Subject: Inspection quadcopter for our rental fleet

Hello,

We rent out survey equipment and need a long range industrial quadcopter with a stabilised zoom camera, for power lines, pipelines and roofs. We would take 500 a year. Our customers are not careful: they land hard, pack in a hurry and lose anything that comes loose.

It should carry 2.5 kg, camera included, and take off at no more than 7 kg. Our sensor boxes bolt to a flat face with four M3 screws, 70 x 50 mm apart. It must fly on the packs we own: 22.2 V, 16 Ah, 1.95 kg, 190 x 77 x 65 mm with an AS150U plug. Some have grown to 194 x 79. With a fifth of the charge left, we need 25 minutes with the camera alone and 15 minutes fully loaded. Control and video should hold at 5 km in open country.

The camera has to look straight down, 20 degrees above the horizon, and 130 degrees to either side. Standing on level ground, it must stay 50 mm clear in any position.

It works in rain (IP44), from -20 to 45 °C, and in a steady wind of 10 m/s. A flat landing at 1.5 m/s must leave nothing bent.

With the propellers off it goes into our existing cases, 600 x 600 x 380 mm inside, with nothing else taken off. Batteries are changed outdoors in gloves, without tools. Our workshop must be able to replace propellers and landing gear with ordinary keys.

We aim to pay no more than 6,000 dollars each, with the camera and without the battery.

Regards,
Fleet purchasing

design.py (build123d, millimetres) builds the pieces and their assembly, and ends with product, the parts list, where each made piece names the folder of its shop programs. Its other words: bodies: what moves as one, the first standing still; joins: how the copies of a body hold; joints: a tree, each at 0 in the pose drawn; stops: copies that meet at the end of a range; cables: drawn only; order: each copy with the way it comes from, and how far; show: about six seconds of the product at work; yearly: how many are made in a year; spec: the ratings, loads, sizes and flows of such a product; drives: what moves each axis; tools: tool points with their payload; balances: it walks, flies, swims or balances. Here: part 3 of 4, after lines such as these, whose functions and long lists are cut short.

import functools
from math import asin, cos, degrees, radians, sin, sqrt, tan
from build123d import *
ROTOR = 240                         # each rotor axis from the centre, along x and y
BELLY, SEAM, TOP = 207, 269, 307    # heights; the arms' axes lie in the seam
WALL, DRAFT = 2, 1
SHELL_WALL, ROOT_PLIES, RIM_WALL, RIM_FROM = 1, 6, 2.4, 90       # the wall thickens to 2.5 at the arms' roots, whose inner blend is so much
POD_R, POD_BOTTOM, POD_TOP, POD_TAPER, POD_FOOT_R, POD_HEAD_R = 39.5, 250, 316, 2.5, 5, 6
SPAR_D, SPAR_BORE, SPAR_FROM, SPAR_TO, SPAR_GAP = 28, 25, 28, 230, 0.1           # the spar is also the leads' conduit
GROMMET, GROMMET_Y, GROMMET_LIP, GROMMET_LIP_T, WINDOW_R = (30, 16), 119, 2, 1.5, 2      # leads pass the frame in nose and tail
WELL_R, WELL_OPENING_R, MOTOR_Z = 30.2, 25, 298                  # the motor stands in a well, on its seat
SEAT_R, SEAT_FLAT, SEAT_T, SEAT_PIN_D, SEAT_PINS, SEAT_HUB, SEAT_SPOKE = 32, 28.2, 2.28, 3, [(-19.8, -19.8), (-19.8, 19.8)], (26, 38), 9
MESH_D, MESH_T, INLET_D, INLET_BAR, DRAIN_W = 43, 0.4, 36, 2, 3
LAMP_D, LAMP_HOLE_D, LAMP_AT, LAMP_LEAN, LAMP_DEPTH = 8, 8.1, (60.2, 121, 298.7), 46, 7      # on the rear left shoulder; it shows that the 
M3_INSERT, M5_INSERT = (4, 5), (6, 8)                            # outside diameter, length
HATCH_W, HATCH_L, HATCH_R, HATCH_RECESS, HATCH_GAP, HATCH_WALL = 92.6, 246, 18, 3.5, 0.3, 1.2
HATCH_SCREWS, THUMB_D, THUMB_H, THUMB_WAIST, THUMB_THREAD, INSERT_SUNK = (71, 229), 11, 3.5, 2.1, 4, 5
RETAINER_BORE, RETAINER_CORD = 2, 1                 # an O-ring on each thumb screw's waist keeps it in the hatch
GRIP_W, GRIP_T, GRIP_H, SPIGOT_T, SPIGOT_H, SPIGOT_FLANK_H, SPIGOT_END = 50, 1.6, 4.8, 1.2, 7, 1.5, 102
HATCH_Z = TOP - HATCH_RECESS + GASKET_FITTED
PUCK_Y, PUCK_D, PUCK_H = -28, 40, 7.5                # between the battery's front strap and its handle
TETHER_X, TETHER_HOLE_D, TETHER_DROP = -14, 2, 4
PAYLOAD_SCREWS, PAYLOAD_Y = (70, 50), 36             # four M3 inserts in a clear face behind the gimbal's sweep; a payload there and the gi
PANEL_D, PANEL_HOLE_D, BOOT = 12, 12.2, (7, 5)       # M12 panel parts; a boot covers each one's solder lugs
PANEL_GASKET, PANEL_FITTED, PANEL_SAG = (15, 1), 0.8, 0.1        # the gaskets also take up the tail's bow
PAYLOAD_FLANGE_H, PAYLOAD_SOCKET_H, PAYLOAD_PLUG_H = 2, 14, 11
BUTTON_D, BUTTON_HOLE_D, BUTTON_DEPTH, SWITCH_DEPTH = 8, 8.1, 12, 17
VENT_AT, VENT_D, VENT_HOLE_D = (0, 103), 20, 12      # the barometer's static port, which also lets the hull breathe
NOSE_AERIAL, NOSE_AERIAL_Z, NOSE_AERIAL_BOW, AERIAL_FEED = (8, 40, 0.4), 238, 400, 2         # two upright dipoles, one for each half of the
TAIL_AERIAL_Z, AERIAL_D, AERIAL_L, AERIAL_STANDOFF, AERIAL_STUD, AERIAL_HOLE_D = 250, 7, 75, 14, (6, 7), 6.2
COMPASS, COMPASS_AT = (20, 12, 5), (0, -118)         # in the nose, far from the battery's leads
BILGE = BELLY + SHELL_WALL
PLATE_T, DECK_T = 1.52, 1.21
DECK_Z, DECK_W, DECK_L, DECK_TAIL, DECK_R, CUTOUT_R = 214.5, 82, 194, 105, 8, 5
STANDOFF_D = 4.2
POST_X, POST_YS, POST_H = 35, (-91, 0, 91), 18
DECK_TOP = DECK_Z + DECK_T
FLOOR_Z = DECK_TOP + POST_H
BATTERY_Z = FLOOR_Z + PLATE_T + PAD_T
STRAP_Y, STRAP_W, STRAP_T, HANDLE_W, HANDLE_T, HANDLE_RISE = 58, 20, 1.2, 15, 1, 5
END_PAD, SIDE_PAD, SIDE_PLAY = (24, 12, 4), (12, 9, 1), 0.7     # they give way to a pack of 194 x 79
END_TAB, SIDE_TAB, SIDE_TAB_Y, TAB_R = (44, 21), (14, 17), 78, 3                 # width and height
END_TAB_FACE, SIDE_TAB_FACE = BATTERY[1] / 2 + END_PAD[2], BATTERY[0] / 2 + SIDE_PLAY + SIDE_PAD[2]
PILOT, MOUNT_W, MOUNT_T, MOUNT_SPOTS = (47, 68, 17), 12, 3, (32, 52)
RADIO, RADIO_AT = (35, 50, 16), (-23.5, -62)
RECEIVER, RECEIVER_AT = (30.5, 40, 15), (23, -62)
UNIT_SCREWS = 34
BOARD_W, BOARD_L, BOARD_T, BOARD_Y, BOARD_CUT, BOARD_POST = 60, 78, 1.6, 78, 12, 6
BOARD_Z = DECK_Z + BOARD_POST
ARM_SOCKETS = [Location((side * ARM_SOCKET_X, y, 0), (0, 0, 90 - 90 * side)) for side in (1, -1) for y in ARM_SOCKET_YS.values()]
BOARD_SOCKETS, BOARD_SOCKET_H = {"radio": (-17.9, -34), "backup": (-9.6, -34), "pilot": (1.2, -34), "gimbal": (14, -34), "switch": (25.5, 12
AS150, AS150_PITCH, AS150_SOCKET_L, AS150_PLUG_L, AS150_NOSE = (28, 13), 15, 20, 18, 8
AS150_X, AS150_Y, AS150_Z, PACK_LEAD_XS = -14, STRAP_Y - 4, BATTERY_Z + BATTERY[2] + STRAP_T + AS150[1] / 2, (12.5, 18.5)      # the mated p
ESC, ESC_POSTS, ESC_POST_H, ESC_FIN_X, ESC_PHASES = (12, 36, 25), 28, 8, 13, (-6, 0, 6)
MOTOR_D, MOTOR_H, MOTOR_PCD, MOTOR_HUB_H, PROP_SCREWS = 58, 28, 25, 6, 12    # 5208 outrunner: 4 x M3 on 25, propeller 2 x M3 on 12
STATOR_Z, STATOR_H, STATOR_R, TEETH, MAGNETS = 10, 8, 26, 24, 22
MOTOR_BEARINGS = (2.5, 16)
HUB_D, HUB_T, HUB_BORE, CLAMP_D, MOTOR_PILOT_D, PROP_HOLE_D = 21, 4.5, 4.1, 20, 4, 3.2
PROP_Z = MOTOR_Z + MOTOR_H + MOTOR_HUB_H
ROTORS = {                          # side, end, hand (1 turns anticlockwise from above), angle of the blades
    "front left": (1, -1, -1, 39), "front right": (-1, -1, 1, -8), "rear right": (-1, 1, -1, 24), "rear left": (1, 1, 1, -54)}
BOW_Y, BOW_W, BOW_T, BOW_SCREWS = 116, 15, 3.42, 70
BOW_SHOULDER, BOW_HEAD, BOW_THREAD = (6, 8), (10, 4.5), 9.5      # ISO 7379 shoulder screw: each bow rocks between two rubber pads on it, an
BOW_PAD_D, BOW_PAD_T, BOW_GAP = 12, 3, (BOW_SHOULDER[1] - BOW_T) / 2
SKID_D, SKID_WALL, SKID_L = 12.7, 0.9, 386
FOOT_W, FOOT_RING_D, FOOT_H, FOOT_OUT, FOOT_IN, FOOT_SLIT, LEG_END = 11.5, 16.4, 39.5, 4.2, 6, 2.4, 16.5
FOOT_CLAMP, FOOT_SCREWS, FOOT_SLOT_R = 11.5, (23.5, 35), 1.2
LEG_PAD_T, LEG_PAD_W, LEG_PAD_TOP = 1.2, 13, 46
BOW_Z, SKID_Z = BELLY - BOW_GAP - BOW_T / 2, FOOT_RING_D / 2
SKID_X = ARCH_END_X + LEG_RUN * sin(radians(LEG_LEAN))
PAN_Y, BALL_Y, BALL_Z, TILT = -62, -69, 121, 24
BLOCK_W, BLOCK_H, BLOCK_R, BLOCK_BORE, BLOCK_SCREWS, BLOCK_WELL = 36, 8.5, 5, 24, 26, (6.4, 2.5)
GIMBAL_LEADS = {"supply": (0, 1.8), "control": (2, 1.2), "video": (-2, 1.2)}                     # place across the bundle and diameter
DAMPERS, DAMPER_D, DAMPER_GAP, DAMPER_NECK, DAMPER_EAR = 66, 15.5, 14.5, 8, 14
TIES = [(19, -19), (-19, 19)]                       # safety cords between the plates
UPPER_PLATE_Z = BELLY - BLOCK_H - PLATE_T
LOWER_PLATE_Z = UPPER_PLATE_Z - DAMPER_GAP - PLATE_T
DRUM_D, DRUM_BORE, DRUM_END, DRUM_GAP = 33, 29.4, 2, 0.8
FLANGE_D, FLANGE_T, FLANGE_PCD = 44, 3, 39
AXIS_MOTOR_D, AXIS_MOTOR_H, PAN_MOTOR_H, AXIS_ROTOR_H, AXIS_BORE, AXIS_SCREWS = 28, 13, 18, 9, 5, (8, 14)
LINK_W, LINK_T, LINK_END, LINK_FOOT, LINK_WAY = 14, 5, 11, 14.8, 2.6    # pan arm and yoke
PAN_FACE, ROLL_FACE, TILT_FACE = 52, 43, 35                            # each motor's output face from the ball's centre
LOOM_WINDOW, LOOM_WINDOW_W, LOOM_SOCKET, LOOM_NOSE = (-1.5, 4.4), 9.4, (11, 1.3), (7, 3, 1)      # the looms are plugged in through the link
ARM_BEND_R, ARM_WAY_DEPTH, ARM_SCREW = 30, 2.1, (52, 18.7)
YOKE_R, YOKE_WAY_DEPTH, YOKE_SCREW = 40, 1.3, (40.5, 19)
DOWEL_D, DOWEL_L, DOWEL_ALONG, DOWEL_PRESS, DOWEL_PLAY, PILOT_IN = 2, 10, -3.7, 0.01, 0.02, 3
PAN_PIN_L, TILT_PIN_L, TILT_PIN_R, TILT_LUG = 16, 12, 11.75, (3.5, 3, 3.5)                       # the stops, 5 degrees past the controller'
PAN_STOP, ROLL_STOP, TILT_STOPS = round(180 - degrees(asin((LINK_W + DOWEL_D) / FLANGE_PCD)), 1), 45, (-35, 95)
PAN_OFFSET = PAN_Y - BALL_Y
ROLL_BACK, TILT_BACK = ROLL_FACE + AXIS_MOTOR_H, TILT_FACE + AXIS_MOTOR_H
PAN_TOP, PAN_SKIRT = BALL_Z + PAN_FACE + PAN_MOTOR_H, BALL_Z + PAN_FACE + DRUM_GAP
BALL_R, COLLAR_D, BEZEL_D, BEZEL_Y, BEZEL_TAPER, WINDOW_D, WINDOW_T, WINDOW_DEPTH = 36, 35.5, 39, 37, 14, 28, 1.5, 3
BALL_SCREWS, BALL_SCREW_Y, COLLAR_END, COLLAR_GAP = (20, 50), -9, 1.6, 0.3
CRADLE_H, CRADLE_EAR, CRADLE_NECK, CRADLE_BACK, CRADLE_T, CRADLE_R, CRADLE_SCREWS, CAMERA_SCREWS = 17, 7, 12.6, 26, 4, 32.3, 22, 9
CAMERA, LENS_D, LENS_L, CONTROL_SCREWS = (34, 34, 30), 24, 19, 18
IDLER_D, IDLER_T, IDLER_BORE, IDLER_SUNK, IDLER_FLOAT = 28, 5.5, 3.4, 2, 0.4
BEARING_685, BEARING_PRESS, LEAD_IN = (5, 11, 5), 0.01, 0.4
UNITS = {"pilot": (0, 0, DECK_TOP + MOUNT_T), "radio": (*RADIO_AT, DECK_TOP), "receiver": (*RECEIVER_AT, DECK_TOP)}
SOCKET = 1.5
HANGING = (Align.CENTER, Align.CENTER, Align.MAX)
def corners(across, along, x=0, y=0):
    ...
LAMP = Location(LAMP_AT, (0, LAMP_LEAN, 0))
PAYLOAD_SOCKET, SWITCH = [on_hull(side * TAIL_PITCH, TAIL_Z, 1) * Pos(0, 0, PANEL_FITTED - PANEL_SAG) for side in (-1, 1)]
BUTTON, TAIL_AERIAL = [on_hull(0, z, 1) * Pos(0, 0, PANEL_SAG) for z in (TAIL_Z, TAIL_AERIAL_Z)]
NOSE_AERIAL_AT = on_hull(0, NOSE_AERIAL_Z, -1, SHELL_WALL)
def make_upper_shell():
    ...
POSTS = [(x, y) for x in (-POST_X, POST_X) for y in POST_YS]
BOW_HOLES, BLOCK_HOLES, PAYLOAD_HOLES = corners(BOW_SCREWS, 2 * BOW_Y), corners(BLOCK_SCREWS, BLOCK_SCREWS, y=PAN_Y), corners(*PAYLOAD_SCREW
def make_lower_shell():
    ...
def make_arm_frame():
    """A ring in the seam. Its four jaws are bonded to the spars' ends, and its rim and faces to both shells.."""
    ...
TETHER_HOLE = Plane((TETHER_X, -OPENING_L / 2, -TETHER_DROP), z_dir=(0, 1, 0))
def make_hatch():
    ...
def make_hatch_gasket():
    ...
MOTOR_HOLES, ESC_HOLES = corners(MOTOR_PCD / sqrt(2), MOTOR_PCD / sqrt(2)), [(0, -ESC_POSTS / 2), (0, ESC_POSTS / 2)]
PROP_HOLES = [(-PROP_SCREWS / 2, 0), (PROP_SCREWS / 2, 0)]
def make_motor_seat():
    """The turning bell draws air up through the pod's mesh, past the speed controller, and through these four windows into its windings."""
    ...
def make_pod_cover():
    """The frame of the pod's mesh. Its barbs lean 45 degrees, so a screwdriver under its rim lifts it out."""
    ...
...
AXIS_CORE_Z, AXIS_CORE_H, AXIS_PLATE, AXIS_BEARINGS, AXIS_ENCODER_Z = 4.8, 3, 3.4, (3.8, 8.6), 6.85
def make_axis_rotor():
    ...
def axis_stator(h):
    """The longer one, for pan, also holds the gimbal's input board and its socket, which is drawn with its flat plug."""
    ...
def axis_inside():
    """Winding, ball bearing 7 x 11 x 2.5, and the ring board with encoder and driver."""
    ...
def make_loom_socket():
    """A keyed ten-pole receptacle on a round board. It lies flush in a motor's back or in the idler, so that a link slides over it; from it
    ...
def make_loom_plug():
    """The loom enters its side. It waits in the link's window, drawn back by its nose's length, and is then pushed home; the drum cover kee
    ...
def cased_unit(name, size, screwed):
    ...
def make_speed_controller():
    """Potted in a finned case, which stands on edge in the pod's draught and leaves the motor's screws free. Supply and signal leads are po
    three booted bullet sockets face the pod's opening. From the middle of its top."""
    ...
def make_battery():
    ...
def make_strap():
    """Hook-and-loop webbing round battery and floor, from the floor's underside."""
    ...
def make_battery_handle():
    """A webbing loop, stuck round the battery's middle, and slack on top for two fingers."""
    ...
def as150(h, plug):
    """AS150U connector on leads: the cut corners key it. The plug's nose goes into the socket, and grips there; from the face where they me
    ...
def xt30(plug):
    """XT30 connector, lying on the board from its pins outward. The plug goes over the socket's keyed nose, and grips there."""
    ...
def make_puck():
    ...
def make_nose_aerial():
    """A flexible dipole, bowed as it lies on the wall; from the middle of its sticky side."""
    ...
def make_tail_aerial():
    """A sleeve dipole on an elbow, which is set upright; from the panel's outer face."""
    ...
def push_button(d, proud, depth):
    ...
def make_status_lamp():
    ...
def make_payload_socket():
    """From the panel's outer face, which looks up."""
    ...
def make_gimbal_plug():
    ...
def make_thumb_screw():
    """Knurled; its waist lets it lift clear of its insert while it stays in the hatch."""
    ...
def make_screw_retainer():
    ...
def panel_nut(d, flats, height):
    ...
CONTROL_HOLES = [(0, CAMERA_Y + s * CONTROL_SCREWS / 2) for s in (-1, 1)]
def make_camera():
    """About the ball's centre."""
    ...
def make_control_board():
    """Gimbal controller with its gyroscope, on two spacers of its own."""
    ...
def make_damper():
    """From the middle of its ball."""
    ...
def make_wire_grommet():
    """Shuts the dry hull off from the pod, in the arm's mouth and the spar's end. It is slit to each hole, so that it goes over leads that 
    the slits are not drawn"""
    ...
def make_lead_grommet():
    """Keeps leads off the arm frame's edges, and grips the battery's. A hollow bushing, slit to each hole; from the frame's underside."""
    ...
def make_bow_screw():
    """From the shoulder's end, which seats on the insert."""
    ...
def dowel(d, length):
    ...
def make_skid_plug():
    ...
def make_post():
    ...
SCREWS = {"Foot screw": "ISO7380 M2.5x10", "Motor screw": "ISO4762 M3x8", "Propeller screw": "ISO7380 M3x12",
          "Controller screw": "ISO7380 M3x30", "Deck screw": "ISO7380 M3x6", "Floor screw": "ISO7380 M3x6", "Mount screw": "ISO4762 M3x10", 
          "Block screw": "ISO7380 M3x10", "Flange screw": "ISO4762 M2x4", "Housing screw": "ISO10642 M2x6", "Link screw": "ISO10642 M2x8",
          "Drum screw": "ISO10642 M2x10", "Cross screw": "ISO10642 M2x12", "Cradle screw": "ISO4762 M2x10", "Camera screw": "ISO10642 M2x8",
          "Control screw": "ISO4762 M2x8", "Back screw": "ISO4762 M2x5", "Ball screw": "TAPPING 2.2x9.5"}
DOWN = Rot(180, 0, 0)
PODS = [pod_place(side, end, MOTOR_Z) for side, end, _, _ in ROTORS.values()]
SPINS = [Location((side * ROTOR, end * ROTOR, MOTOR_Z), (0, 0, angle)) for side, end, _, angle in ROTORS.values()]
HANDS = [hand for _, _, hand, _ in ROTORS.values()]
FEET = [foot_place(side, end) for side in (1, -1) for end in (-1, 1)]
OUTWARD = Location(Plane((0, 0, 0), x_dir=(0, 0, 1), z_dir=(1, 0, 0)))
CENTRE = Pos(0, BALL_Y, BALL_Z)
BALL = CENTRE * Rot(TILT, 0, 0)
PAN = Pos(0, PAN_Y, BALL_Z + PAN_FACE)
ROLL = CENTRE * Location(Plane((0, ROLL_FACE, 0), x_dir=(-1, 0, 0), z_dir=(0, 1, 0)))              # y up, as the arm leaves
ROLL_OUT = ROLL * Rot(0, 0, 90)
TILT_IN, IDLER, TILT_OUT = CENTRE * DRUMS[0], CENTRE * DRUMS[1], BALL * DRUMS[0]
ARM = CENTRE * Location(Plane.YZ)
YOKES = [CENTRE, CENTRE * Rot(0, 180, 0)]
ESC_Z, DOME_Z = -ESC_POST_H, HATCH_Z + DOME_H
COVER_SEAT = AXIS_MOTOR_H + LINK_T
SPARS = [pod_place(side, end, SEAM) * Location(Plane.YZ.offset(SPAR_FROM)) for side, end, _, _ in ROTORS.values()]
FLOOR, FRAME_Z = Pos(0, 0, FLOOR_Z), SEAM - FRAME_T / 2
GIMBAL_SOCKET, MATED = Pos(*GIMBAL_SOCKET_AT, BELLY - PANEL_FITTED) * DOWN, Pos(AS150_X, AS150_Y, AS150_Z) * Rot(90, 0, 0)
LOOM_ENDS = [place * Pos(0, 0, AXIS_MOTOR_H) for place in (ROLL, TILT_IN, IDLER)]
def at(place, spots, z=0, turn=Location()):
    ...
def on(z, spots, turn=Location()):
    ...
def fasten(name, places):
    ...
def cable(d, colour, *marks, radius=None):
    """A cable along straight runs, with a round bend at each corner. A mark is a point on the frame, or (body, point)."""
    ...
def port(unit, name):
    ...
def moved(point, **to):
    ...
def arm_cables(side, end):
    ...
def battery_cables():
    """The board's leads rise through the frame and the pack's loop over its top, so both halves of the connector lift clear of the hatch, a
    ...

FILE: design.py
def hull_cables():
    top = {name: Vector(x, BOARD_Y + y, BOARD_Z + BOARD_T + BOARD_SOCKET_H) for name, (x, y) in BOARD_SOCKETS.items()}
    lane, pan, across = FLOOR_Z - 1.3, Vector(0, PAN_Y, PAN_TOP + PAN_LID + 1), Vector(1, 1).normalized()
    def behind(place, depth, x=0):
        return (place * Pos(x, 0, -depth)).position
    def out_of(place, depth, x=0):                                     # from the boot of a part in the tail
        return behind(place, depth + BOOT[1], x), behind(place, depth + BOOT[1] + 6, x)
    def to_socket(name):                                               # over the deck's front edge, and down into the gimbal socket's boot
        end = behind(GIMBAL_SOCKET, PAYLOAD_SOCKET_H + BOOT[1]) + across * GIMBAL_LEADS[name][0]
        return moved(end, z=lane), end
    def to_gimbal(name):                                               # from the plug in a loop, which leaves the dampers 15 of slack, to the pan motor
        plug, low = behind(GIMBAL_SOCKET, -PAYLOAD_FLANGE_H - PAYLOAD_PLUG_H), LOWER_PLATE_Z
        way = (moved(plug, z=pan.Z) - pan).normalized()
        aside, rise = way.cross(Vector(0, 0, 1)) * GIMBAL_LEADS[name][0], pan + way * (FLANGE_D / 2 + 2.4)
        return [p + aside for p in (plug, moved(plug, z=low), moved(rise, z=low), rise, pan + way * (PAN_HOLE_D / 2 - 0.2))]
    def folds(x, near, far, *levels):
        return [Vector(x, y, z) for k, z in enumerate(levels) for y in ((near, far), (far, near))[k % 2]]
    supply, video, nose, tail = [port("radio", name) for name in ("supply", "video", "nose", "tail")]
    control, payload, button, lamp, compass = [port("pilot", name) for name in ("gimbal", "payload", "button", "lamp", "compass")]
    antenna, sensor, tether = port("receiver", "antenna"), Vector(*COMPASS_AT, BILGE + COMPASS[2]), TETHER_HOLE.origin + Vector(0, HATCH_GAP + SPIGOT_T, HATCH_Z)
    feed, stud, eye = behind(NOSE_AERIAL_AT, AERIAL_FEED), behind(TAIL_AERIAL, AERIAL_STUD[1]), Vector(AS150_PITCH / 2, -GROMMET_Y, SEAM)
    anchor = Vector(TETHER_X, -END_TAB_FACE, FLOOR_Z + TETHER_TAB_H)
    coil = [Vector(x, y, 295 - 2 * k) for k, (x, y) in enumerate([(20, -129), (-5, -129), (-5, -104), (20, -104)] * 2)]
    return [
        *battery_cables(),
        cable(1.2, "black", *out_of(SWITCH, SWITCH_DEPTH), moved(top["switch"], y=98, z=lane - 1), moved(top["switch"], z=lane - 1), top["switch"]),
        cable(1.2, "white", *out_of(BUTTON, BUTTON_DEPTH), moved(button, x=0, y=104), moved(button, y=94), button),
        *[cable(d, "red", top[name], moved(top[name], z=port("pilot", plug).Z), port("pilot", plug)) for d, name, plug in ((1.8, "pilot", "supply"), (1.6, "backup", "backup"))],
        cable(1.6, "red", top["radio"], moved(top["radio"], z=lane), moved(top["radio"], x=supply.X, z=lane), moved(supply, y=0), supply),
        cable(GIMBAL_LEADS["supply"][1], "red", top["gimbal"] + (2, 0), moved(top["gimbal"] + (2, 0), z=lane), moved(top["gimbal"], x=28.5, z=lane), (28.5, 30, 228), (28.5, -38.5, 228.5),
              (1.6, -38.5, 228.5), (1.6, -76, 228.5), (1.6, -86, lane), *to_socket("supply")),
        cable(1.2, "white", control, moved(control, y=-76), moved(control, y=-86, z=lane), *to_socket("control")),
        cable(1.2, "grey", video, moved(video, y=-98.4), (-4, -98.4, lane), *to_socket("video")),
        *[cable(d, "black", *to_gimbal(name)) for name, (_, d) in GIMBAL_LEADS.items()],
        # Supply and bus reach the tail's payload socket over the middle of the board, between its capacitors.
        cable(1.4, "red", top["gimbal"] - (2, 0), moved(top["gimbal"] - (2, 0), z=payload.Z), (4, 58, payload.Z), (4, 96, payload.Z), (-17, 104, payload.Z), *out_of(PAYLOAD_SOCKET, PAYLOAD_SOCKET_H, -1)[::-1]),
        cable(1.2, "white", payload, moved(payload, y=42), moved(payload, x=2, y=56), moved(payload, x=2, y=94.5), moved(payload, x=-19, y=102.5), *out_of(PAYLOAD_SOCKET, PAYLOAD_SOCKET_H, 1)[::-1]),
        *[cable(1.6, "white", port("pilot", unit), moved(port("pilot", unit), x=port(unit, "pilot").X), port(unit, "pilot")) for unit in ("radio", "receiver")],
        cable(1.2, "white", sensor, moved(sensor, z=compass.Z), moved(compass, y=-100), compass),
        cable(1.2, "white", behind(LAMP, LAMP_DEPTH), behind(LAMP, LAMP_DEPTH + 4), (58, 111, 285), (61.5, 107.5, SEAM), (56.5, 97, SEAM), (56.5, 94, 258), (57.5, lamp.Y, 258), moved(lamp, x=57.5), lamp),
        cable(1.2, "grey", feed, behind(NOSE_AERIAL_AT, AERIAL_FEED + 6), moved(nose, y=-112), nose),
        cable(1.2, "grey", stud, behind(TAIL_AERIAL, AERIAL_STUD[1] + 5), (-30, 122, 245), (-39.5, 100, 230), (-39.5, -20, 230), moved(tail, y=-28), tail),
        # The satellite antenna's lead lies coiled in the nose, so that the hatch can be laid aside; a shorter steel cord takes the hatch's weight.
        cable(1.8, "black", (0, PUCK_Y - PUCK_D / 2, DOME_Z - 4), (0, -60, DOME_Z - 4), (20, -86, HATCH_Z + 1), (20, -101, HATCH_Z - 0.5), (20, -110, HATCH_Z - 10), *coil,
              moved(coil[-1], y=-GROMMET_Y), moved(eye, z=coil[-1].Z - 1), moved(eye, z=SEAM - 14), moved(antenna, y=-106), antenna),
        cable(0.8, "grey", tether, moved(tether, y=-104), *folds(TETHER_X, -104, -130, 294, 287), (TETHER_X, -104, 280), moved(eye, x=-eye.X, z=280),
              moved(eye, x=-eye.X, z=anchor.Z), moved(anchor, y=-108), anchor),
        *[cable(0.8, "grey", (x, PAN_Y + y, UPPER_PLATE_Z + PLATE_T), (x, PAN_Y + y, UPPER_PLATE_Z - 2), (1.1 * x, PAN_Y + 1.1 * y, UPPER_PLATE_Z - DAMPER_GAP / 2),
                (x, PAN_Y + y, LOWER_PLATE_Z + PLATE_T + 2), (x, PAN_Y + y, LOWER_PLATE_Z)) for x, y in TIES]]


def gimbal_cables():
    """Thin looms of several cores each. They twist in the hollow shafts, as far as the stops allow, and each length ends in a plug or socket at the next link."""
    def mark(body, x, y, z, frame=CENTRE):
        return body, (frame * Pos(x, y, z)).position
    def down_the_arm(x, lane):
        shaft, top, back = PAN_OFFSET + lane, ARM_MID_Z + lane, ARM_MID_Y + lane
        return (mark("frame", x, shaft, PAN_FACE + PAN_MOTOR_H - 1.5), mark("frame", x, shaft, PAN_FACE + AXIS_MOTOR_H), mark("pan", x, shaft, top),
                mark("pan", x, back, top), mark("pan", x, back, plug))
    def round_the_yoke(side, z=0):
        return [mark("pan", side * 1.3, ROLL_BACK - LOOM_SOCKET[1], z), mark("roll", side * 1.3, YOKE_WAY[0][1], z), *[mark("roll", side * u, v, z) for u, v in YOKE_WAY[1:-1]],
                mark("roll", side * YOKE_WAY[-1][0], plug, z)]
    def through_the_idler(z):
        return mark("roll", LOOM_SOCKET[1] - TILT_BACK, 0, z), mark("roll", -TILT_FACE - 4, 0, z)
    def arm(lane):
        return [4 - lane, 4 - lane, ARM_BEND_R - LINK_T / 2 + lane]
    plug, yoke, camera, board, lane = LOOM_WINDOW[1] - 0.2, [4, *[YOKE_WAY_R] * 3], CAMERA[0] / 2 + SOCKET, CAMERA[2] / 2 + 3.7, 0.82
    cores = (("red", lane), ("grey", 0), ("white", -lane))
    return [
        *[cable(1.2, "white", *down_the_arm(x, 0), radius=arm(0)) for x in (0, 1.3)], cable(1.2, "white", *round_the_yoke(1), radius=yoke),
        *[cable(0.8, colour, *down_the_arm(-1.3, k), radius=arm(k)) for colour, k in cores], *[cable(0.8, colour, *round_the_yoke(-1, -k), radius=yoke) for colour, k in cores],
        # Supply and video go to the camera; the bus, which also reaches the three drivers and the flight controller, goes to the control board.
        *[cable(0.8, colour, *through_the_idler(-k), mark("tilt", -camera, 0, -k)) for colour, k in cores[:2]],
        cable(0.8, "white", *through_the_idler(lane), mark("tilt", -camera - 3.5, 0, lane), mark("tilt", -camera - 3.5, 0, board, BALL), mark("tilt", -13, 0, board, BALL), radius=[4, 3, 3]),
        *[cable(1.2, colour, *[mark("tilt", x, y, z, BALL) for x, z in ((camera, 8), (camera + 4.2, 8), (camera + 4.2, board), (13, board))])
          for colour, y in (("red", -2), ("black", 0), ("white", 2))]]


if __name__ == "__main__":
    m3_insert, m5_insert = tube(M3_INSERT[0], 3, M3_INSERT[1], HANGING), tube(M5_INSERT[0], 5, M5_INSERT[1], HANGING)
    inner_ring, outer_ring = tube(6.9, BEARING_685[0], BEARING_685[2]), tube(BEARING_685[1], 6.94, BEARING_685[2])
    seat, cover, esc, esc_post, board_post = make_motor_seat(), make_pod_cover(), make_speed_controller(), tube(STANDOFF_D, 3, ESC_POST_H), tube(STANDOFF_D, 3, BOARD_POST)
    base, stator, coils = make_motor_base(), make_motor_stator(), winding(17, 24.4, STATOR_Z, STATOR_H, TEETH, 1.8, 1.1)
    bell, magnets, cap, hub, shaft, clip = tube(MOTOR_D, MOTOR_D - 2, MOTOR_H - 11), make_motor_magnets(), make_motor_cap(), make_motor_hub(), make_motor_shaft(), make_circlip()
    cw, ccw, clamp, wire_grommet = make_propeller_cw(), make_propeller_ccw(), make_clamp_disc(), make_wire_grommet()
    bow, bracket, leg_pad, skid, plug = make_bow(), make_foot_bracket(), make_leg_pad(), make_skid(), make_skid_plug()
    post, mount, battery_pad, strap, lead_grommet = make_post(), make_soft_mount(), make_battery_pad(), make_strap(), make_lead_grommet()
    bow_pad, bow_screw, payload_socket, loom_socket, loom_plug = make_bow_pad(), make_bow_screw(), make_payload_socket(), make_loom_socket(), make_loom_plug()
    damper, drum, yoke, rotor, short_stator = make_damper(), make_drum_cover(), make_yoke_half(), make_axis_rotor(), axis_stator(AXIS_MOTOR_H)
    axis_coils, axis_bearing, encoder = axis_inside()
    spar, mesh, arm_socket, arm_plug = tube(SPAR_D, SPAR_BORE, SPAR_TO - SPAR_FROM), plain_disc(MESH_D, MESH_T), xt30(False), xt30(True)
    thumb_screw, retainer, nut, end_pad, side_pad = make_thumb_screw(), make_screw_retainer(), panel_nut(PANEL_D, 14, 2), make_end_pad(), make_side_pad()
    link_pin, tilt_pin, panel_gasket = dowel(DOWEL_D, DOWEL_L), dowel(DOWEL_D, TILT_PIN_L), tube(PANEL_GASKET[0], PANEL_D, PANEL_GASKET[1])
    hub_z, board_top = PROP_Z - MOTOR_Z, BOARD_Z + BOARD_T
    assembly = Compound(children=[
        Pos(0, 0, SEAM) * make_lower_shell(),  # Lower shell-1
        Pos(0, 0, SEAM) * make_upper_shell(),  # Upper shell-1
        *[place * m3_insert for place in on(HATCH_Z - INSERT_SUNK, corners(*HATCH_SCREWS)) + on(DECK_Z, POSTS) + on(BELLY, BLOCK_HOLES + PAYLOAD_HOLES, DOWN)],  # M3 insert
        *[place * m5_insert for place in on(BELLY, BOW_HOLES, DOWN)],  # M5 insert
        *[place * spar for place in SPARS],  # Arm spar
        *[place * wire_grommet for place in SPARS],  # Wire grommet
        Pos(0, 0, FRAME_Z) * make_arm_frame(),  # Arm frame-1
        *[Pos(0, end * GROMMET_Y, FRAME_Z) * lead_grommet for end in (-1, 1)],  # Lead grommet
        Pos(0, 0, TOP - HATCH_RECESS) * make_hatch_gasket(),  # Hatch gasket-1
        Pos(0, 0, HATCH_Z) * make_hatch(),  # Hatch-1
        *[place * thumb_screw for place in on(HATCH_Z + HATCH_WALL, corners(*HATCH_SCREWS))],  # Hatch screw
        *[place * retainer for place in on(HATCH_Z - RETAINER_CORD / 2, corners(*HATCH_SCREWS))],  # Screw retainer
        Pos(0, PUCK_Y, DOME_Z) * make_puck(),  # Satellite antenna-1
        Pos(AS150_X, AS150_Y, DOME_Z - MOUNT_T) * make_plug_pad(),  # Plug pad-1
        NOSE_AERIAL_AT * make_nose_aerial(),  # Link antenna-1
        TAIL_AERIAL * make_tail_aerial(),  # Tail antenna-1
        TAIL_AERIAL * Pos(0, 0, -SHELL_WALL - PANEL_SAG) * DOWN * panel_nut(AERIAL_STUD[0], 10, 3),  # Antenna nut-1
        LAMP * make_status_lamp(),  # Status lamp-1
        BUTTON * push_button(BUTTON_D, 3, BUTTON_DEPTH),  # Arming button-1
        SWITCH * push_button(PANEL_D, 2, SWITCH_DEPTH),  # Power switch-1
        *[place * payload_socket for place in (GIMBAL_SOCKET, PAYLOAD_SOCKET)],  # Payload socket
        *[place * DOWN * panel_gasket for place in (GIMBAL_SOCKET, PAYLOAD_SOCKET, SWITCH)],  # Panel gasket
        *[place * Pos(0, 0, -PANEL_FITTED - SHELL_WALL - sag) * DOWN * nut for place, sag in ((GIMBAL_SOCKET, 0), (PAYLOAD_SOCKET, PANEL_SAG), (SWITCH, PANEL_SAG))],  # Button nut
        Pos(*VENT_AT, BILGE) * plain_disc(VENT_D, 0.4),  # Hull vent-1
        Pos(*COMPASS_AT, BILGE) * pad(*COMPASS),  # Compass-1

        *[pod * Pos(0, 0, -SEAT_T) * seat for pod in PODS],  # Motor seat
        *[place * esc_post for pod in PODS for place in at(pod, ESC_HOLES, 0, DOWN)],  # Controller post
        *[pod * Pos(0, 0, ESC_Z) * esc for pod in PODS],  # Speed controller
        *fasten("Controller screw", [place for pod in PODS for place in at(pod, ESC_HOLES, ESC_Z - ESC[2], DOWN)]),  # Controller screw
        *[pod * Pos(0, 0, POD_BOTTOM - MOTOR_Z) * cover for pod in PODS],  # Pod cover
        *[pod * Pos(0, 0, POD_BOTTOM - MOTOR_Z) * mesh for pod in PODS],  # Pod mesh
        *[pod * base for pod in PODS],  # Motor base
        *[pod * stator for pod in PODS],  # Motor stator
        *[pod * coils for pod in PODS],  # Motor winding
        *[pod * Pos(0, 0, z) * outer_ring for pod in PODS for z in MOTOR_BEARINGS],  # Motor bearing outer ring
        *[spin * Pos(0, 0, z) * inner_ring for spin in SPINS for z in MOTOR_BEARINGS],  # Motor bearing inner ring
        *[spin * shaft for spin in SPINS],  # Motor shaft
        *[spin * Pos(0, 0, MOTOR_BEARINGS[0] - 0.7) * clip for spin in SPINS],  # Motor circlip
        *[spin * Pos(0, 0, 7) * bell for spin in SPINS],  # Motor bell
        *[spin * magnets for spin in SPINS],  # Motor magnets
        *[spin * cap for spin in SPINS],  # Motor cap
        *[spin * hub for spin in SPINS],  # Motor hub
        *fasten("Motor screw", [place for pod in PODS for place in at(pod, MOTOR_HOLES, -SEAT_T, DOWN)]),  # Motor screw
        *[spin * Pos(0, 0, hub_z) * cw for spin, hand in zip(SPINS, HANDS) if hand < 0],  # Propeller CW
        *[spin * Pos(0, 0, hub_z) * ccw for spin, hand in zip(SPINS, HANDS) if hand > 0],  # Propeller CCW
        *[spin * Pos(0, 0, hub_z + HUB_T) * clamp for spin in SPINS],  # Clamp disc
        *fasten("Propeller screw", [place for spin in SPINS for place in at(spin, PROP_HOLES, hub_z + HUB_T + PLATE_T)]),  # Propeller screw

        Pos(0, 0, DECK_Z) * make_deck(),  # Deck-1
        *[place * board_post for place in on(DECK_Z, BOARD_POSTS)],  # Board post
        Pos(0, BOARD_Y, BOARD_Z) * make_power_board(),  # Power board-1
        *[Pos(0, BOARD_Y, board_top) * place * arm_socket for place in ARM_SOCKETS],  # Arm socket
        *[Pos(0, BOARD_Y, board_top) * place * arm_plug for place in ARM_SOCKETS],  # Arm plug
        *[place * mount for place in on(DECK_TOP, corners(*MOUNT_SPOTS))],  # Soft mount
        Pos(UNITS["pilot"]) * cased_unit("pilot", PILOT, False),  # Flight controller-1
        Pos(UNITS["radio"]) * cased_unit("radio", RADIO, True),  # Radio-1
        Pos(UNITS["receiver"]) * cased_unit("receiver", RECEIVER, True),  # RTK receiver-1
        *fasten("Deck screw", on(board_top, BOARD_POSTS) + on(DECK_Z, UNIT_HOLES, DOWN)),  # Deck screw
        *[place * post for place in on(DECK_TOP, POSTS)],  # Floor post
        FLOOR * make_battery_floor(),  # Battery floor-1
        *fasten("Floor screw", on(FLOOR_Z + PLATE_T, POSTS)),  # Floor screw
        *[Pos(0, end * STRAP_Y, FLOOR_Z + PLATE_T) * battery_pad for end in (-1, 1)],  # Battery pad
        *[FLOOR * tab * Pos(END_TAB_FACE - END_PAD[2], 0, END_TAB[1] - 1 - END_PAD[1] / 2) * Location(Plane.YZ) * end_pad for tab in END_TABS],  # End pad
        *[FLOOR * tab * Pos(SIDE_TAB_FACE - SIDE_PAD[2], 0, SIDE_TAB[1] - 1 - SIDE_PAD[1] / 2) * Location(Plane.YZ) * side_pad for tab in SIDE_TABS],  # Side pad
        Pos(0, 0, BATTERY_Z) * make_battery(),  # Battery-1
        Pos(0, 0, BATTERY_Z) * make_battery_handle(),  # Battery handle-1
        *[Pos(0, end * STRAP_Y, FLOOR_Z) * strap for end in (-1, 1)],  # Battery strap
        MATED * as150(AS150_SOCKET_L, False),  # Battery socket-1
        MATED * as150(AS150_PLUG_L, True),  # Battery plug-1

        *[Pos(0, end * BOW_Y, BOW_Z) * bow for end in (-1, 1)],  # Bow
        *[place * bow_pad for z in (BELLY - BOW_PAD_T, BELLY - BOW_SHOULDER[1]) for place in on(z, BOW_HOLES)],  # Bow pad
        *[place * bow_screw for place in on(BELLY, BOW_HOLES, DOWN)],  # Bow screw
        *[foot * Rot(90, 0, 0) * bracket for foot in FEET],  # Foot bracket
        *[foot * Pos(-BOW_T / 2 - LEG_PAD_T, 0, 0) * OUTWARD * leg_pad for foot in FEET],  # Leg pad
        *fasten("Foot screw", [foot * Pos(FOOT_OUT, 0, v) * OUTWARD for foot in FEET for v in (FOOT_CLAMP, *FOOT_SCREWS)]),  # Foot screw
        *[Pos(side * SKID_X, 0, SKID_Z) * Rot(90, 0, 0) * skid for side in (1, -1)],  # Skid
        *[Pos(side * SKID_X, end * SKID_L / 2, SKID_Z) * Rot(-90 * end, 0, 0) * plug for side in (1, -1) for end in (-1, 1)],  # Skid plug

        Pos(0, PAN_Y, BELLY - BLOCK_H) * make_gimbal_block(),  # Gimbal block-1
        Pos(0, PAN_Y, UPPER_PLATE_Z) * make_upper_damper_plate(),  # Upper damper plate-1
        *fasten("Block screw", on(BELLY - BLOCK_H + BLOCK_WELL[1], BLOCK_HOLES, DOWN)),  # Block screw
        Pos(0, PAN_Y, BELLY - BLOCK_H) * make_gimbal_spigot(),  # Gimbal spigot-1
        *fasten("Spigot screw", at(Pos(0, PAN_Y), MOUNT_HOLES, UPPER_PLATE_Z, DOWN)),  # Spigot screw
        *fasten("Mount screw", [Pos(side * BLOCK_W / 2, PAN_Y, BELLY - BLOCK_H / 2) * Rot(0, 90 * side, 0) for side in (1, -1)]),  # Mount screw
        GIMBAL_SOCKET * Pos(0, 0, PAYLOAD_FLANGE_H) * make_gimbal_plug(),  # Gimbal plug-1
        *[place * damper for place in on(UPPER_PLATE_Z - DAMPER_GAP / 2, corners(DAMPERS, DAMPERS, y=PAN_Y))],  # Damper
        Pos(0, PAN_Y, LOWER_PLATE_Z) * make_lower_damper_plate(),  # Lower damper plate-1
        Pos(0, PAN_Y, PAN_TOP) * make_pan_housing(),  # Pan housing-1
        Pos(0, PAN_Y, PAN_TOP + FLANGE_Z + FLANGE_T - PAN_PIN_L) * Pos(PAN_PIN) * dowel(DOWEL_D, PAN_PIN_L),  # Pan stop pin-1
        *fasten("Flange screw", at(Pos(0, PAN_Y), FLANGE_HOLES, LOWER_PLATE_Z, DOWN)),  # Flange screw
        *fasten("Housing screw", at(PAN, AXIS_HOLES, PAN_MOTOR_H + PAN_LID)),  # Housing screw
        PAN * axis_stator(PAN_MOTOR_H),  # Pan motor stator-1
        *[place * short_stator for place in (ROLL, TILT_IN)],  # Gimbal motor stator
        *[place * axis_coils for place in (PAN, ROLL, TILT_IN)],  # Gimbal motor winding
        *[place * Pos(0, 0, z) * axis_bearing for place in (PAN, ROLL, TILT_IN) for z in AXIS_BEARINGS],  # Gimbal motor bearing
        *[place * Pos(0, 0, AXIS_ENCODER_Z) * encoder for place in (PAN, ROLL, TILT_IN)],  # Gimbal motor encoder
        *[place * rotor for place in (PAN, ROLL_OUT, TILT_OUT)],  # Gimbal motor rotor
        *[place * loom_socket for place in LOOM_ENDS],  # Loom socket
        *[place * loom_plug for place in LOOM_ENDS],  # Loom plug
        ARM * make_pan_arm_left(),  # Pan arm left-1
        ARM * make_pan_arm_right(),  # Pan arm right-1
        *[place * yoke for place in YOKES],  # Yoke half
        *[place * link_pin for place in at(ARM, ARM_DOWELS, -DOWEL_L / 2) + [half * Pos(*YOKE_DOWEL, -DOWEL_L / 2) for half in YOKES]],  # Link pin
        *fasten("Cross screw", at(ARM, [ARM_SCREW], LINK_W / 2) + [place * Pos(*YOKE_SCREW, LINK_W / 2) for place in YOKES]),  # Cross screw
        *fasten("Link screw", at(PAN, AXIS_HOLES, -LINK_T, DOWN) + at(ROLL_OUT, AXIS_HOLES, -LINK_T, DOWN)),  # Link screw
        *[place * Pos(0, 0, COVER_SEAT) * drum for place in (ROLL, TILT_IN, IDLER)],  # Drum cover
        *fasten("Drum screw", [spot for place in (ROLL, TILT_IN, IDLER) for spot in at(place, AXIS_HOLES, COVER_SEAT + DRUM_END)]),  # Drum screw
        IDLER * make_idler_pin(),  # Idler pin-1
        *[place * tilt_pin for place in at(IDLER, TILT_PINS, AXIS_MOTOR_H - TILT_PIN_L)],  # Tilt stop pin

        IDLER * Pos(0, 0, -CRADLE_EAR - IDLER_SUNK) * tube(IDLER_BORE + 0.1, 3, 20),  # Cable sleeve-1
        IDLER * Pos(0, 0, IDLER_TIP) * inner_ring,  # Idler bearing inner ring-1
        IDLER * Pos(0, 0, IDLER_TIP) * outer_ring,  # Idler bearing outer ring-1
        TILT_OUT * Pos(0, 0, -CRADLE_EAR) * dowel(AXIS_BORE, CRADLE_EAR + PILOT_IN),  # Pilot pin-1
        BALL * make_cradle(),  # Cradle-1
        *fasten("Cradle screw", at(TILT_OUT, AXIS_HOLES, -CRADLE_EAR, DOWN)),  # Cradle screw
        BALL * make_camera(),  # Camera block-1
        *fasten("Camera screw", at(BALL * Location(aft(CRADLE_BACK)), CAMERA_HOLES)),  # Camera screw
        BALL * Pos(0, 0, CAMERA[2] / 2) * make_control_board(),  # Gimbal control board-1
        *fasten("Control screw", at(BALL, CONTROL_HOLES, CAMERA[2] / 2 + 2.5)),  # Control screw
        BALL * make_ball_rear(),  # Ball rear-1
        *fasten("Back screw", at(BALL * Location(aft(CRADLE_BACK + WALL)), CRADLE_HOLES)),  # Back screw
        BALL * make_ball_front(),  # Ball front-1
        BALL * Location(aft(WINDOW_DEPTH - BEZEL_Y)) * plain_disc(WINDOW_D, WINDOW_T),  # Window-1
        *fasten("Ball screw", at(BALL * Location(aft(BALL_SCREW_Y + WALL)), BALL_HOLES)),  # Ball screw
    ])


# ================================================================ product
def copies(name, first, last=None):
    """Name-first to Name-last."""
    return [f"{name}-{k}" for k in range(first, (last or first) + 1)]


def group(name, k, size):
    """The k-th set of so many copies."""
    return copies(name, size * (k - 1) + 1, size * k)


def made(name, material, finish, **more):
    return {name: {"folder": name.lower().replace(" ", "_"), "material": material, "finish": finish, **more}}


def bought(name, what, material, finish, grams, **more):
    return {name: {"bought": what, "material": material, "finish": finish, "grams": grams, **more}}


def tapped(d, starts, way):
    pitch = {2: 0.4, 2.5: 0.45, 3: 0.5, 5: 0.8, 6: 0.75, 12: 0.75}[d]
    return [{"male": False, "d": d, "pitch": pitch, "from": list(p), "to": list(Vector(p) + Vector(way))} for p in starts]


def threaded(d, top, end):
    return [{**tapped(d, [(0, 0, top)], (0, 0, end - top))[0], "male": True}]


def rounded(way):
    return [round(c, 4) for c in way]


def put(names, way=None, travel=None, **more):
    step = {"put": [names] if isinstance(names, str) else names, **more}
    return {**step, "from": rounded(way), "travel": travel} if way is not None else step


def along(place, x, y, z):
    return (place * Pos(x, y, z)).position - place.position


UP, BELOW, FORE, AFT, LEFT, RIGHT = (0, 0, 1), (0, 0, -1), (0, -1, 0), (0, 1, 0), (1, 0, 0), (-1, 0, 0)
LENS, BEHIND, ABOVE = along(BALL, 0, -1, 0), along(BALL, 0, 1, 0), along(BALL, 0, 0, 1)
MOTOR = "brushless outrunner motor 5208, 380 rpm/V, 24 V 700 W"
AXIS_MOTOR = "brushless gimbal motor 28 mm with hollow shaft, encoder and driver, 12 V 10 W"
SHELL, CARBON, ALU, SHEET, STEEL = "PPS-GF40", "carbon fibre", "aluminium 6061-T6", "aluminium 5052-H32", "steel C45"
WHITE, BLACK, GLOSS, RUBBER = "#e6e6e8 paint", "#141416 anodised", "#0c0c0e plastic", "black rubber"
PROPELLERS = ["Propeller CW-1", "Propeller CCW-1", "Propeller CW-2", "Propeller CCW-2"]


def motor_fixed(k):
    return [f"Motor {part}-{k}" for part in ("base", "stator", "winding")] + group("Motor bearing outer ring", k, 2)


def motor_turning(k):
    return [f"Motor {part}-{k}" for part in ("shaft", "circlip", "bell", "magnets", "cap", "hub")] + group("Motor bearing inner ring", k, 2)


def axis_fixed(k):
    return ["Pan motor stator-1" if k == 1 else f"Gimbal motor stator-{k - 1}", f"Gimbal motor winding-{k}", f"Gimbal motor encoder-{k}", *group("Gimbal motor bearing", k, 2)]


def axis_motor(k):
    return [*axis_fixed(k), f"Gimbal motor rotor-{k}"]


product = {
    "name": "Long range industrial quadcopter",
    "yearly": 500,
    "balances": True,
    "pieces": {
        **made("Lower shell", SHELL, WHITE), **made("Upper shell", SHELL, WHITE), **made("Hatch", "PBT-GF30", "#1c1c1e plastic"), **made("Hatch gasket", "foam", "black foam"),
        **made("Arm frame", SHEET, BLACK), **made("Motor seat", ALU, BLACK), **made("Pod cover", "PA6", "#1c1c1e plastic"),
        **made("Clamp disc", SHEET, BLACK), **made("Plug pad", "foam", "grey foam", folder="soft_mount"),
        **made("Deck", SHEET, BLACK), **made("Battery floor", SHEET, BLACK), **made("Battery pad", "rubber EPDM", RUBBER), **made("Soft mount", "foam", "grey foam"),
        **made("End pad", "foam", "black foam"), **made("Side pad", "rubber EPDM", RUBBER), **made("Power board", "FR4", "green"),
        **made("Bow", "aluminium 7075-T6", WHITE), **made("Leg pad", "PC", "#1c1c1e plastic"), **made("Bow pad", "rubber EPDM", RUBBER),
        **made("Foot bracket", ALU, "#8e9094 anodised", threads=tapped(2.5, [(-FOOT_IN, v, 0) for v in (FOOT_CLAMP, *FOOT_SCREWS)], (FOOT_IN - BOW_T / 2 - LEG_PAD_T, 0, 0))),
        **made("Gimbal block", ALU, BLACK), **made("Gimbal spigot", ALU, BLACK), **made("Upper damper plate", SHEET, BLACK), **made("Lower damper plate", SHEET, BLACK), **made("Pan housing", ALU, BLACK),
        **made("Pan arm left", ALU, BLACK), **made("Pan arm right", ALU, BLACK), **made("Yoke half", ALU, BLACK), **made("Drum cover", ALU, BLACK),
        **made("Idler pin", "stainless steel 303", "stainless steel"), **made("Cradle", ALU, BLACK), **made("Ball front", "ASA", GLOSS), **made("Ball rear", "ASA", GLOSS),

        **bought("Motor base", MOTOR, ALU, BLACK, 15, threads=tapped(3, [(*p, 0) for p in MOTOR_HOLES], (0, 0, 5))),
        **bought("Motor stator", MOTOR, "electrical steel M270-35A", "dark grey paint", 56), **bought("Motor winding", MOTOR, "copper", "copper", 34),
        **bought("Motor bearing outer ring", MOTOR, "bearing steel 100Cr6", "steel", 0.9), **bought("Motor bearing inner ring", MOTOR, "bearing steel 100Cr6", "steel", 0.4),
        **bought("Motor shaft", MOTOR, "stainless steel 420", "steel", 5), **bought("Motor circlip", MOTOR, "spring steel", "blackened steel", 0.2),
        **bought("Motor bell", MOTOR, STEEL, "black paint", 24), **bought("Motor magnets", MOTOR, "sintered steel", "nickel", 17), **bought("Motor cap", MOTOR, ALU, "aluminium", 13),
        **bought("Motor hub", MOTOR, ALU, BLACK, 7, threads=tapped(3, [(*p, MOTOR_H + MOTOR_HUB_H) for p in PROP_HOLES], (0, 0, -8))),
        **bought("Pan motor stator", AXIS_MOTOR, ALU, BLACK, 19, threads=tapped(2, [(*p, PAN_MOTOR_H) for p in AXIS_HOLES], (0, 0, -4.6))),
        **bought("Gimbal motor stator", AXIS_MOTOR, ALU, BLACK, 11, threads=tapped(2, [(*p, AXIS_MOTOR_H) for p in AXIS_HOLES], (0, 0, -3.6))),
        **bought("Gimbal motor rotor", AXIS_MOTOR, ALU, BLACK, 13, threads=tapped(2, [(*p, 0) for p in AXIS_HOLES], (0, 0, AXIS_PLATE))),
        **bought("Gimbal motor winding", AXIS_MOTOR, "copper", "copper", 4), **bought("Gimbal motor bearing", AXIS_MOTOR, "bearing steel 100Cr6", "steel", 0.6),
        **bought("Gimbal motor encoder", AXIS_MOTOR, "FR4", "green plastic", 0.4),
        "Idler bearing inner ring": {"bought": "BEARING 685"}, "Idler bearing outer ring": {"bought": "BEARING 685"},

        **bought("Propeller CW", "carbon fibre propeller 16 inch, clockwise, to 9000 rpm", CARBON, "#1a1a1a plastic", 26),
        **bought("Propeller CCW", "carbon fibre propeller 16 inch, anticlockwise, to 9000 rpm", CARBON, "#1a1a1a plastic", 26),
        **bought("Battery", "lithium polymer battery 6S 22.2 V 16 Ah 15 C with protection board and thermistor", "PET", "#2a3f7a plastic", 1950),
        **bought("Battery strap", "hook-and-loop strap 20 x 400", "fabric", "black fabric", 6),
        **bought("Battery handle", "webbing loop 15 x 300", "fabric", "red fabric", 3),
        **bought("Battery socket", "AS150U socket on leads, 70 A, 150 A at peak", "PA6", "black plastic", 15),
        **bought("Battery plug", "AS150U anti-spark plug, 70 A, 150 A at peak", "PA6", "black plastic", 16),
        **bought("Arm socket", "XT30PW board socket, 15 A, 30 A at peak", "PA6", "yellow plastic", 1.3), **bought("Arm plug", "XT30U plug, 15 A, 30 A at peak", "PA6", "yellow plastic", 1),
        **bought("Speed controller", "brushless speed controller 40 A, 6S, potted in a finned case, IP67", ALU, BLACK, 26),
        **bought("Flight controller", "autopilot with two inertial units and barometer, 5 V 3 W", "ABS", "#d97a1e plastic", 57),
        **bought("Radio", "control, data and video radio 2.4 and 5.8 GHz, 9 to 30 V, 6 W", ALU, "dark grey paint", 35, threads=tapped(3, [(0, s * UNIT_SCREWS / 2, 0) for s in (-1, 1)], (0, 0, 6))),
        **bought("RTK receiver", "dual-band RTK satellite receiver, 5 V 1 W", ALU, "aluminium", 23, threads=tapped(3, [(0, s * UNIT_SCREWS / 2, 0) for s in (-1, 1)], (0, 0, 6))),
        **bought("Satellite antenna", "dual-band patch antenna, self-adhesive", "ABS", "white plastic", 17),
        **bought("Compass", "three-axis compass module, 5 V 0.05 W, self-adhesive", "ABS", "black plastic", 2),
        **bought("Link antenna", "flexible dipole antenna 2.4 and 5.8 GHz, 8 x 40, self-adhesive", "PET", "black plastic", 0.5),
        **bought("Tail antenna", "sealed sleeve dipole antenna 2.4 and 5.8 GHz with elbow, stud M6 x 0.75", "ABS", "black plastic", 7, threads=threaded(AERIAL_STUD[0], 0, -AERIAL_STUD[1])),
        **bought("Status lamp", "sealed panel lamp 8, LED 5 V 20 mA", "PA6", "black plastic", 1),
        **bought("Arming button", "sealed push button 8, 5 V 50 mA", "PA6", "black plastic", 2),
        **bought("Power switch", "sealed latching push switch M12, 36 V 0.1 A", "PA6", "black plastic", 5, threads=threaded(PANEL_D, 0, -SWITCH_DEPTH)),
        **bought("Payload socket", "twelve-pole push-pull panel socket M12, keyed, sealed also when open, 2 A a contact", "PA6", "black plastic", 4, threads=threaded(PANEL_D, 0, -PAYLOAD_SOCKET_H)),
        **bought("Loom socket", "ten-pole receptacle on a round board 11, keyed, 1 A a contact", "PA6", "white plastic", 0.2),
        **bought("Loom plug", "ten-pole side-entry plug, keyed, 1 A a contact", "PA6", "white plastic", 0.3),
        **bought("Gimbal plug", "sealed twelve-pole push-pull plug, keyed, 2 A a contact", "PA6", "black plastic", 3),
        **bought("Hull vent", "self-adhesive breather membrane 20, 12 open, on a polyester mesh", "PET", "white plastic", 0.2),
        **bought("Pod mesh", "woven wire mesh disc 43, openings of 0.9, two thirds open", "stainless steel 304", "black paint", 1),
        **bought("Arm spar", "high-modulus carbon fibre tube 28 x 25, 200 GPa, 202 long", CARBON, "#1a1a1a plastic", 41),
        **bought("Skid", "carbon fibre tube 12.7 x 0.9, 386 long", CARBON, "#2c2c2e plastic", 20),
        **bought("Bow screw", "shoulder screw ISO 7379, 6 x 8, M5", "alloy steel 42CrMo4", "blackened steel", 5.6, threads=threaded(5, 0, -BOW_THREAD)),
        **bought("Hatch screw", "captive knurled thumb screw M3 x 10", "stainless steel 303", "blackened steel", 2.6, threads=threaded(3, -HATCH_WALL - INSERT_SUNK, -HATCH_WALL - INSERT_SUNK - THUMB_THREAD)),
        **bought("Button nut", "panel nut M12 x 0.75", "brass C360", "nickel", 1, threads=tapped(12, [(0, 0, 0)], (0, 0, 2))), "Antenna nut": {"bought": "ISO4035 M6x0.75"},
        **bought("Camera block", "zoom camera block 4K, 12 V 3 W", "ABS", "#151517 plastic", 68,
                 threads=tapped(2, [(x, CRADLE_BACK - CRADLE_T, z) for x, z in CAMERA_HOLES], (0, -5, 0)) + tapped(2, [(*p, CAMERA[2] / 2) for p in CONTROL_HOLES], (0, 0, -6.5))),
        **bought("Gimbal control board", "three-axis gimbal controller with gyroscope, 12 V 0.5 W", "FR4", "green plastic", 4),
        **bought("Window", "coated glass window 28 x 1.5", "glass", "#10161c clear", 2.3),
        **bought("Damper", "vibration damper ball 15.5, for holes of 8", "silicone", RUBBER, 1.6),
        **bought("Wire grommet", "split sealing plug for a bore of 25 and three leads", "rubber EPDM", RUBBER, 2.4),
        **bought("Lead grommet", "split grommet 30 x 16 for two leads", "rubber EPDM", RUBBER, 2.1), **bought("Panel gasket", "sealing washer 15 x 12 x 1", "rubber EPDM", RUBBER, 0.1),
        **bought("Skid plug", "tube plug 12.7", "rubber EPDM", RUBBER, 1), **bought("Cable sleeve", "PTFE sleeve 3.5 x 3, 20 long", "PTFE", "white plastic", 0.1),
        **bought("Floor post", "hexagon spacer M3 x 18, male and female", ALU, "aluminium", 1.4,
                 threads=threaded(3, 0, -6) + tapped(3, [(0, 0, POST_H)], (0, 0, -8))),
        "Screw retainer": {"bought": f"ORING {RETAINER_BORE}x{RETAINER_CORD}"}, "M3 insert": {"bought": "INSERT M3x5"}, "M5 insert": {"bought": "INSERT M5x8"},
        "Controller post": {"bought": f"STANDOFF M3x{ESC_POST_H}"}, "Board post": {"bought": f"STANDOFF M3x{BOARD_POST}"},
        **{name: {"bought": f"ISO2338 {DOWEL_D}x{length}"} for name, length in (("Link pin", DOWEL_L), ("Pan stop pin", PAN_PIN_L), ("Tilt stop pin", TILT_PIN_L))},
        "Pilot pin": {"bought": f"ISO2338 {AXIS_BORE}x{CRADLE_EAR + PILOT_IN}"},
        **{name: {"bought": size, "finish": "stainless steel" if name == "Foot screw" else "blackened steel"} for name, size in SCREWS.items()},
        # Nylon heads can't chafe the battery's soft pouch above them.
        **bought("Floor screw", "nylon button-head screw M3 x 6", "PA6", "black plastic", 0.1, threads=threaded(3, 0, -6)),
    },
    "bodies": {
        "frame": ["Lower shell-1", "Upper shell-1"],
        **{f"{name} rotor": [*motor_turning(k), PROPELLERS[k - 1], f"Clamp disc-{k}", *group("Propeller screw", k, 2)] for k, name in enumerate(ROTORS, 1)},
        "pan": ["Gimbal motor rotor-1", "Pan arm left-1", "Pan arm right-1", *copies("Link pin", 1, 2), "Cross screw-1", *copies("Link screw", 1, 4), *axis_fixed(2), "Drum cover-1",
                "Loom socket-1", "Loom plug-1", *copies("Drum screw", 1, 4)],
        "roll": ["Gimbal motor rotor-2", *copies("Yoke half", 1, 2), *copies("Cross screw", 2, 3), *copies("Link screw", 5, 8), *axis_fixed(3), *copies("Drum cover", 2, 3),
                 *copies("Drum screw", 5, 12), *copies("Link pin", 3, 4), "Idler pin-1", *copies("Tilt stop pin", 1, 2), "Cable sleeve-1", "Idler bearing inner ring-1",
                 *copies("Loom socket", 2, 3), *copies("Loom plug", 2, 3)],
        "tilt": ["Gimbal motor rotor-3", "Cradle-1", "Pilot pin-1", "Idler bearing outer ring-1", *copies("Cradle screw", 1, 4), "Camera block-1", *copies("Camera screw", 1, 2), "Gimbal control board-1",
                 *copies("Control screw", 1, 2), "Ball rear-1", *copies("Back screw", 1, 2), "Ball front-1", "Window-1", *copies("Ball screw", 1, 4)],
    },
    "joins": [
        ["Upper shell-1", "Lower shell-1", "glue"], ["Hatch gasket-1", "Upper shell-1", "glue"], ["Window-1", "Ball front-1", "glue"],
        *[[name, "Upper shell-1", "glue"] for name in [*copies("Motor seat", 1, 4), "Status lamp-1"]],
        *[[name, shell, "glue"] for name in copies("Arm spar", 1, 4) for shell in ("Lower shell-1", "Upper shell-1")],
        # Glass beads in the epoxy keep the frame's metal off the carbon.
        *[["Arm frame-1", name, "glue"] for name in ["Lower shell-1", "Upper shell-1", *copies("Arm spar", 1, 4)]],
        *[[name, "Arm frame-1", "snap"] for name in copies("Lead grommet", 1, 2)],
        *[[name, "Upper shell-1", "press"] for name in copies("M3 insert", 1, 4)],
        *[[name, "Lower shell-1", "press"] for name in copies("M3 insert", 5, 18) + copies("M5 insert", 1, 4)],
        *[[name, f"Motor seat-{k}", "press"] for k in range(1, 5) for name in group("Controller post", k, 2)],
        *[[name, "Deck-1", "press"] for name in copies("Board post", 1, 4)],
        *[join for k in range(1, 5) for join in ([f"Pod cover-{k}", "Lower shell-1", "snap"], [f"Pod mesh-{k}", f"Pod cover-{k}", "glue"], [f"Wire grommet-{k}", f"Arm spar-{k}", "press"])],
        *[[f"Screw retainer-{k}", f"Hatch screw-{k}", "press"] for k in range(1, 5)],
        *[[name, plate, "snap"] for name in copies("Damper", 1, 4) for plate in ("Upper damper plate-1", "Lower damper plate-1")],
        *[[name, other, "glue"] for name in copies("Soft mount", 1, 4) for other in ("Deck-1", "Flight controller-1")],
        *[[name, "Battery floor-1", "glue"] for name in copies("Battery pad", 1, 2) + copies("End pad", 1, 2) + copies("Side pad", 1, 4)],
        # Each strap is pulled through its buckle and closed on itself
        *[[name, other, "tie"] for name in copies("Battery strap", 1, 2) for other in ("Battery-1", "Battery floor-1")],
        ["Battery handle-1", "Battery-1", "glue"], ["Plug pad-1", "Hatch-1", "glue"], ["Satellite antenna-1", "Hatch-1", "glue"],
        *[[name, "Lower shell-1", "glue"] for name in ["Hull vent-1", "Compass-1", "Link antenna-1", "Tail antenna-1", "Arming button-1"]],
        *[[f"Loom socket-{k}", seat, "glue"] for k, seat in enumerate(("Gimbal motor stator-1", "Gimbal motor stator-2", "Idler pin-1"), 1)],
        # The plugs hold by their sprung contacts and are pulled by hand
        ["Battery plug-1", "Battery socket-1", "press"], ["Battery socket-1", "Battery strap-2", "rests"], ["Gimbal plug-1", "Payload socket-1", "press"],
        *[[f"Loom plug-{k}", f"Loom socket-{k}", "press"] for k in range(1, 4)],
        *[join for k in range(1, 5) for join in ([f"Arm socket-{k}", "Power board-1", "solder"], [f"Arm plug-{k}", f"Arm socket-{k}", "press"])],
        *[[f"Foot bracket-{k}", f"Skid-{(k + 1) // 2}", "clamp"] for k in range(1, 5)],
        *[[f"Skid plug-{k}", f"Skid-{(k + 1) // 2}", "press"] for k in range(1, 5)],
        ["Idler bearing outer ring-1", "Cradle-1", "press"], ["Cable sleeve-1", "Idler pin-1", "press"], ["Pilot pin-1", "Cradle-1", "press"], ["Pan stop pin-1", "Pan housing-1", "press"],
        *[[f"Link pin-{k}", link, "press"] for k, link in enumerate(("Pan arm right-1", "Pan arm right-1", "Yoke half-1", "Yoke half-2"), 1)],
        *[[name, "Idler pin-1", "press"] for name in copies("Tilt stop pin", 1, 2)],
    ],
    "joints": [
        *[{"name": f"{name} rotor", "type": "hinge", "on": "frame", "moves": f"{name} rotor", "at": [side * ROTOR, end * ROTOR, MOTOR_Z + STATOR_Z], "axis": [0, 0, hand]}
          for name, (side, end, hand, _) in ROTORS.items()],
        {"name": "pan", "type": "hinge", "on": "frame", "moves": "pan", "at": [0, PAN_Y, BALL_Z + PAN_FACE], "axis": [0, 0, 1], "range": [-PAN_STOP, PAN_STOP]},
        {"name": "roll", "type": "hinge", "on": "pan", "moves": "roll", "at": [0, BALL_Y + ROLL_FACE, BALL_Z], "axis": [0, 1, 0], "range": [-ROLL_STOP, ROLL_STOP]},
        {"name": "tilt", "type": "hinge", "on": "roll", "moves": "tilt", "at": [0, BALL_Y, BALL_Z], "axis": [1, 0, 0], "range": [stop - TILT for stop in TILT_STOPS]},
    ],
    # The controller keeps pan within 150 degrees, roll within 40, and tilt from 30 up to 90 down. The stops catch the axes when the power is off, so no loom winds up.
    "stops": [
        {"joint": "pan", "at": -PAN_STOP, "between": ["Pan arm left-1", "Pan stop pin-1"]}, {"joint": "pan", "at": PAN_STOP, "between": ["Pan arm right-1", "Pan stop pin-1"]},
        *[{"joint": "roll", "at": way * ROLL_STOP, "between": ["Yoke half-1", arm]} for way, arm in ((-1, "Pan arm left-1"), (1, "Pan arm right-1"))],
        *[{"joint": "tilt", "at": stop - TILT, "between": ["Ball rear-1", f"Tilt stop pin-{k}"]} for k, stop in enumerate(TILT_STOPS, 1)],
    ],
    # A rotor motor gives 0.025 N m an ampere: 0.4 N m at 16 A and 0.75 at 30 A. Its propeller asks 0.38 N m at 4780 rpm, where it lifts 17.6 N,
    # a quarter of the greatest weight, and 0.70 N m at 6500 rpm, where it lifts 32 N. Gimbal and 2.05 kg on the payload's face leave the weight 6 behind the rotors' centre.
    "drives": [
        *[{"joint": f"{name} rotor", "by": [f"Motor stator-{k}", f"Motor bell-{k}"], "rated": 0.4, "peak": 0.75, "speed": 39000, "brake": False} for k, name in enumerate(ROTORS, 1)],
        *[{"joint": name, "by": [axis_fixed(k)[0], f"Gimbal motor rotor-{k}"], "rated": 0.04, "peak": 0.08, "speed": 120, "brake": False} for k, name in enumerate(("pan", "roll", "tilt"), 1)],
    ],
    "tools": [{"on": "Lower shell-1", "at": [0, PAYLOAD_Y, BELLY], "payload_kg": 2.5}],
    # Supply and signals:
    #   22.2 V (25.2 full); 26 A in hover with the camera, 43 A at 7 kg, 120 A for seconds: battery, 10 AWG leads, AS150U plug and socket, 10 AWG leads, power board with main switch and shunts.
    #   The power switch on the tail, under the rotors' plane and between their discs, works that main switch: it cuts every load, and the hatch is handled with the drives dead.
    #   This path has no fuse, whose blowing would drop the aircraft: the battery's own protection guards it. Each converter has a fuse of its own.
    #   22.2 V, 11 A each in hover and 30 A at peak: power board, XT30 plug, a 14 AWG pair through each spar, 40 A speed controller, three 16 AWG phase wires, rotor motor (no brake, no encoder).
    #   Each bell draws about 1.5 litres of air a second through its pod; the controller's 5 W then warm its fins by about 30 K.
    #   22.2 V, 0.3 A: the radio, behind a 1 A fuse of its own, so that no fault of a payload reaches it.
    #   5 V, 3 A: one of the power board's converters, six-core lead with the current and voltage signals, flight controller; on from there to RTK receiver and compass.
    #   5 V, 2 A: a second converter and a four-core lead to the flight controller's second supply input, which takes over if the first fails.
    #   12 V, 1.1 A and 2.8 A for moments: the third converter, and a lead to each payload socket: the gimbal's on the belly, and the free one on the tail. Gimbal plug, the pan motor's input board.
    #   From that board a loom with supply and CAN bus goes to the roll motor and one to the tilt motor (each motor has its driver and encoder), supply and video go to the camera,
    #   and the bus goes to the control board, which the camera feeds. The same bus joins the flight controller to both payload sockets.
    #   Each loom is laid in its link before this closes. It ends in a plug in the link's window, which meets a socket in the next motor's back or in the idler.
    #   Flight controller: a signal lead to each speed controller, and leads to radio, receiver and compass. Video goes from the gimbal's socket to the radio.
    #   The arming button on the tail goes to the flight controller's safety input, which cuts all four motor outputs and works the status lamp; the radio can cut them too.
    #   The barometer breathes through the belly's vent.
    #   Coaxial leads join the antenna under the hatch to the receiver, and the dipoles in the nose and on the tail to the radio. Steel cords tie the damper plates together, and the hatch to the floor.
    #   The leads' small plugs, the phase wires' bullets and the cords' crimped stops are not drawn
    "cables": [*[c for side, end, _, _ in ROTORS.values() for c in arm_cables(side, end)], *hull_cables(), *gimbal_cables()],
    "order": [
        put("Lower shell-1"),
        put(copies("M3 insert", 5, 10), UP, 110), put(copies("M3 insert", 11, 18) + copies("M5 insert", 1, 4), BELOW, 15), put(copies("Arm spar", 1, 4), UP, 30),
        put("Arm frame-1", UP, 30),
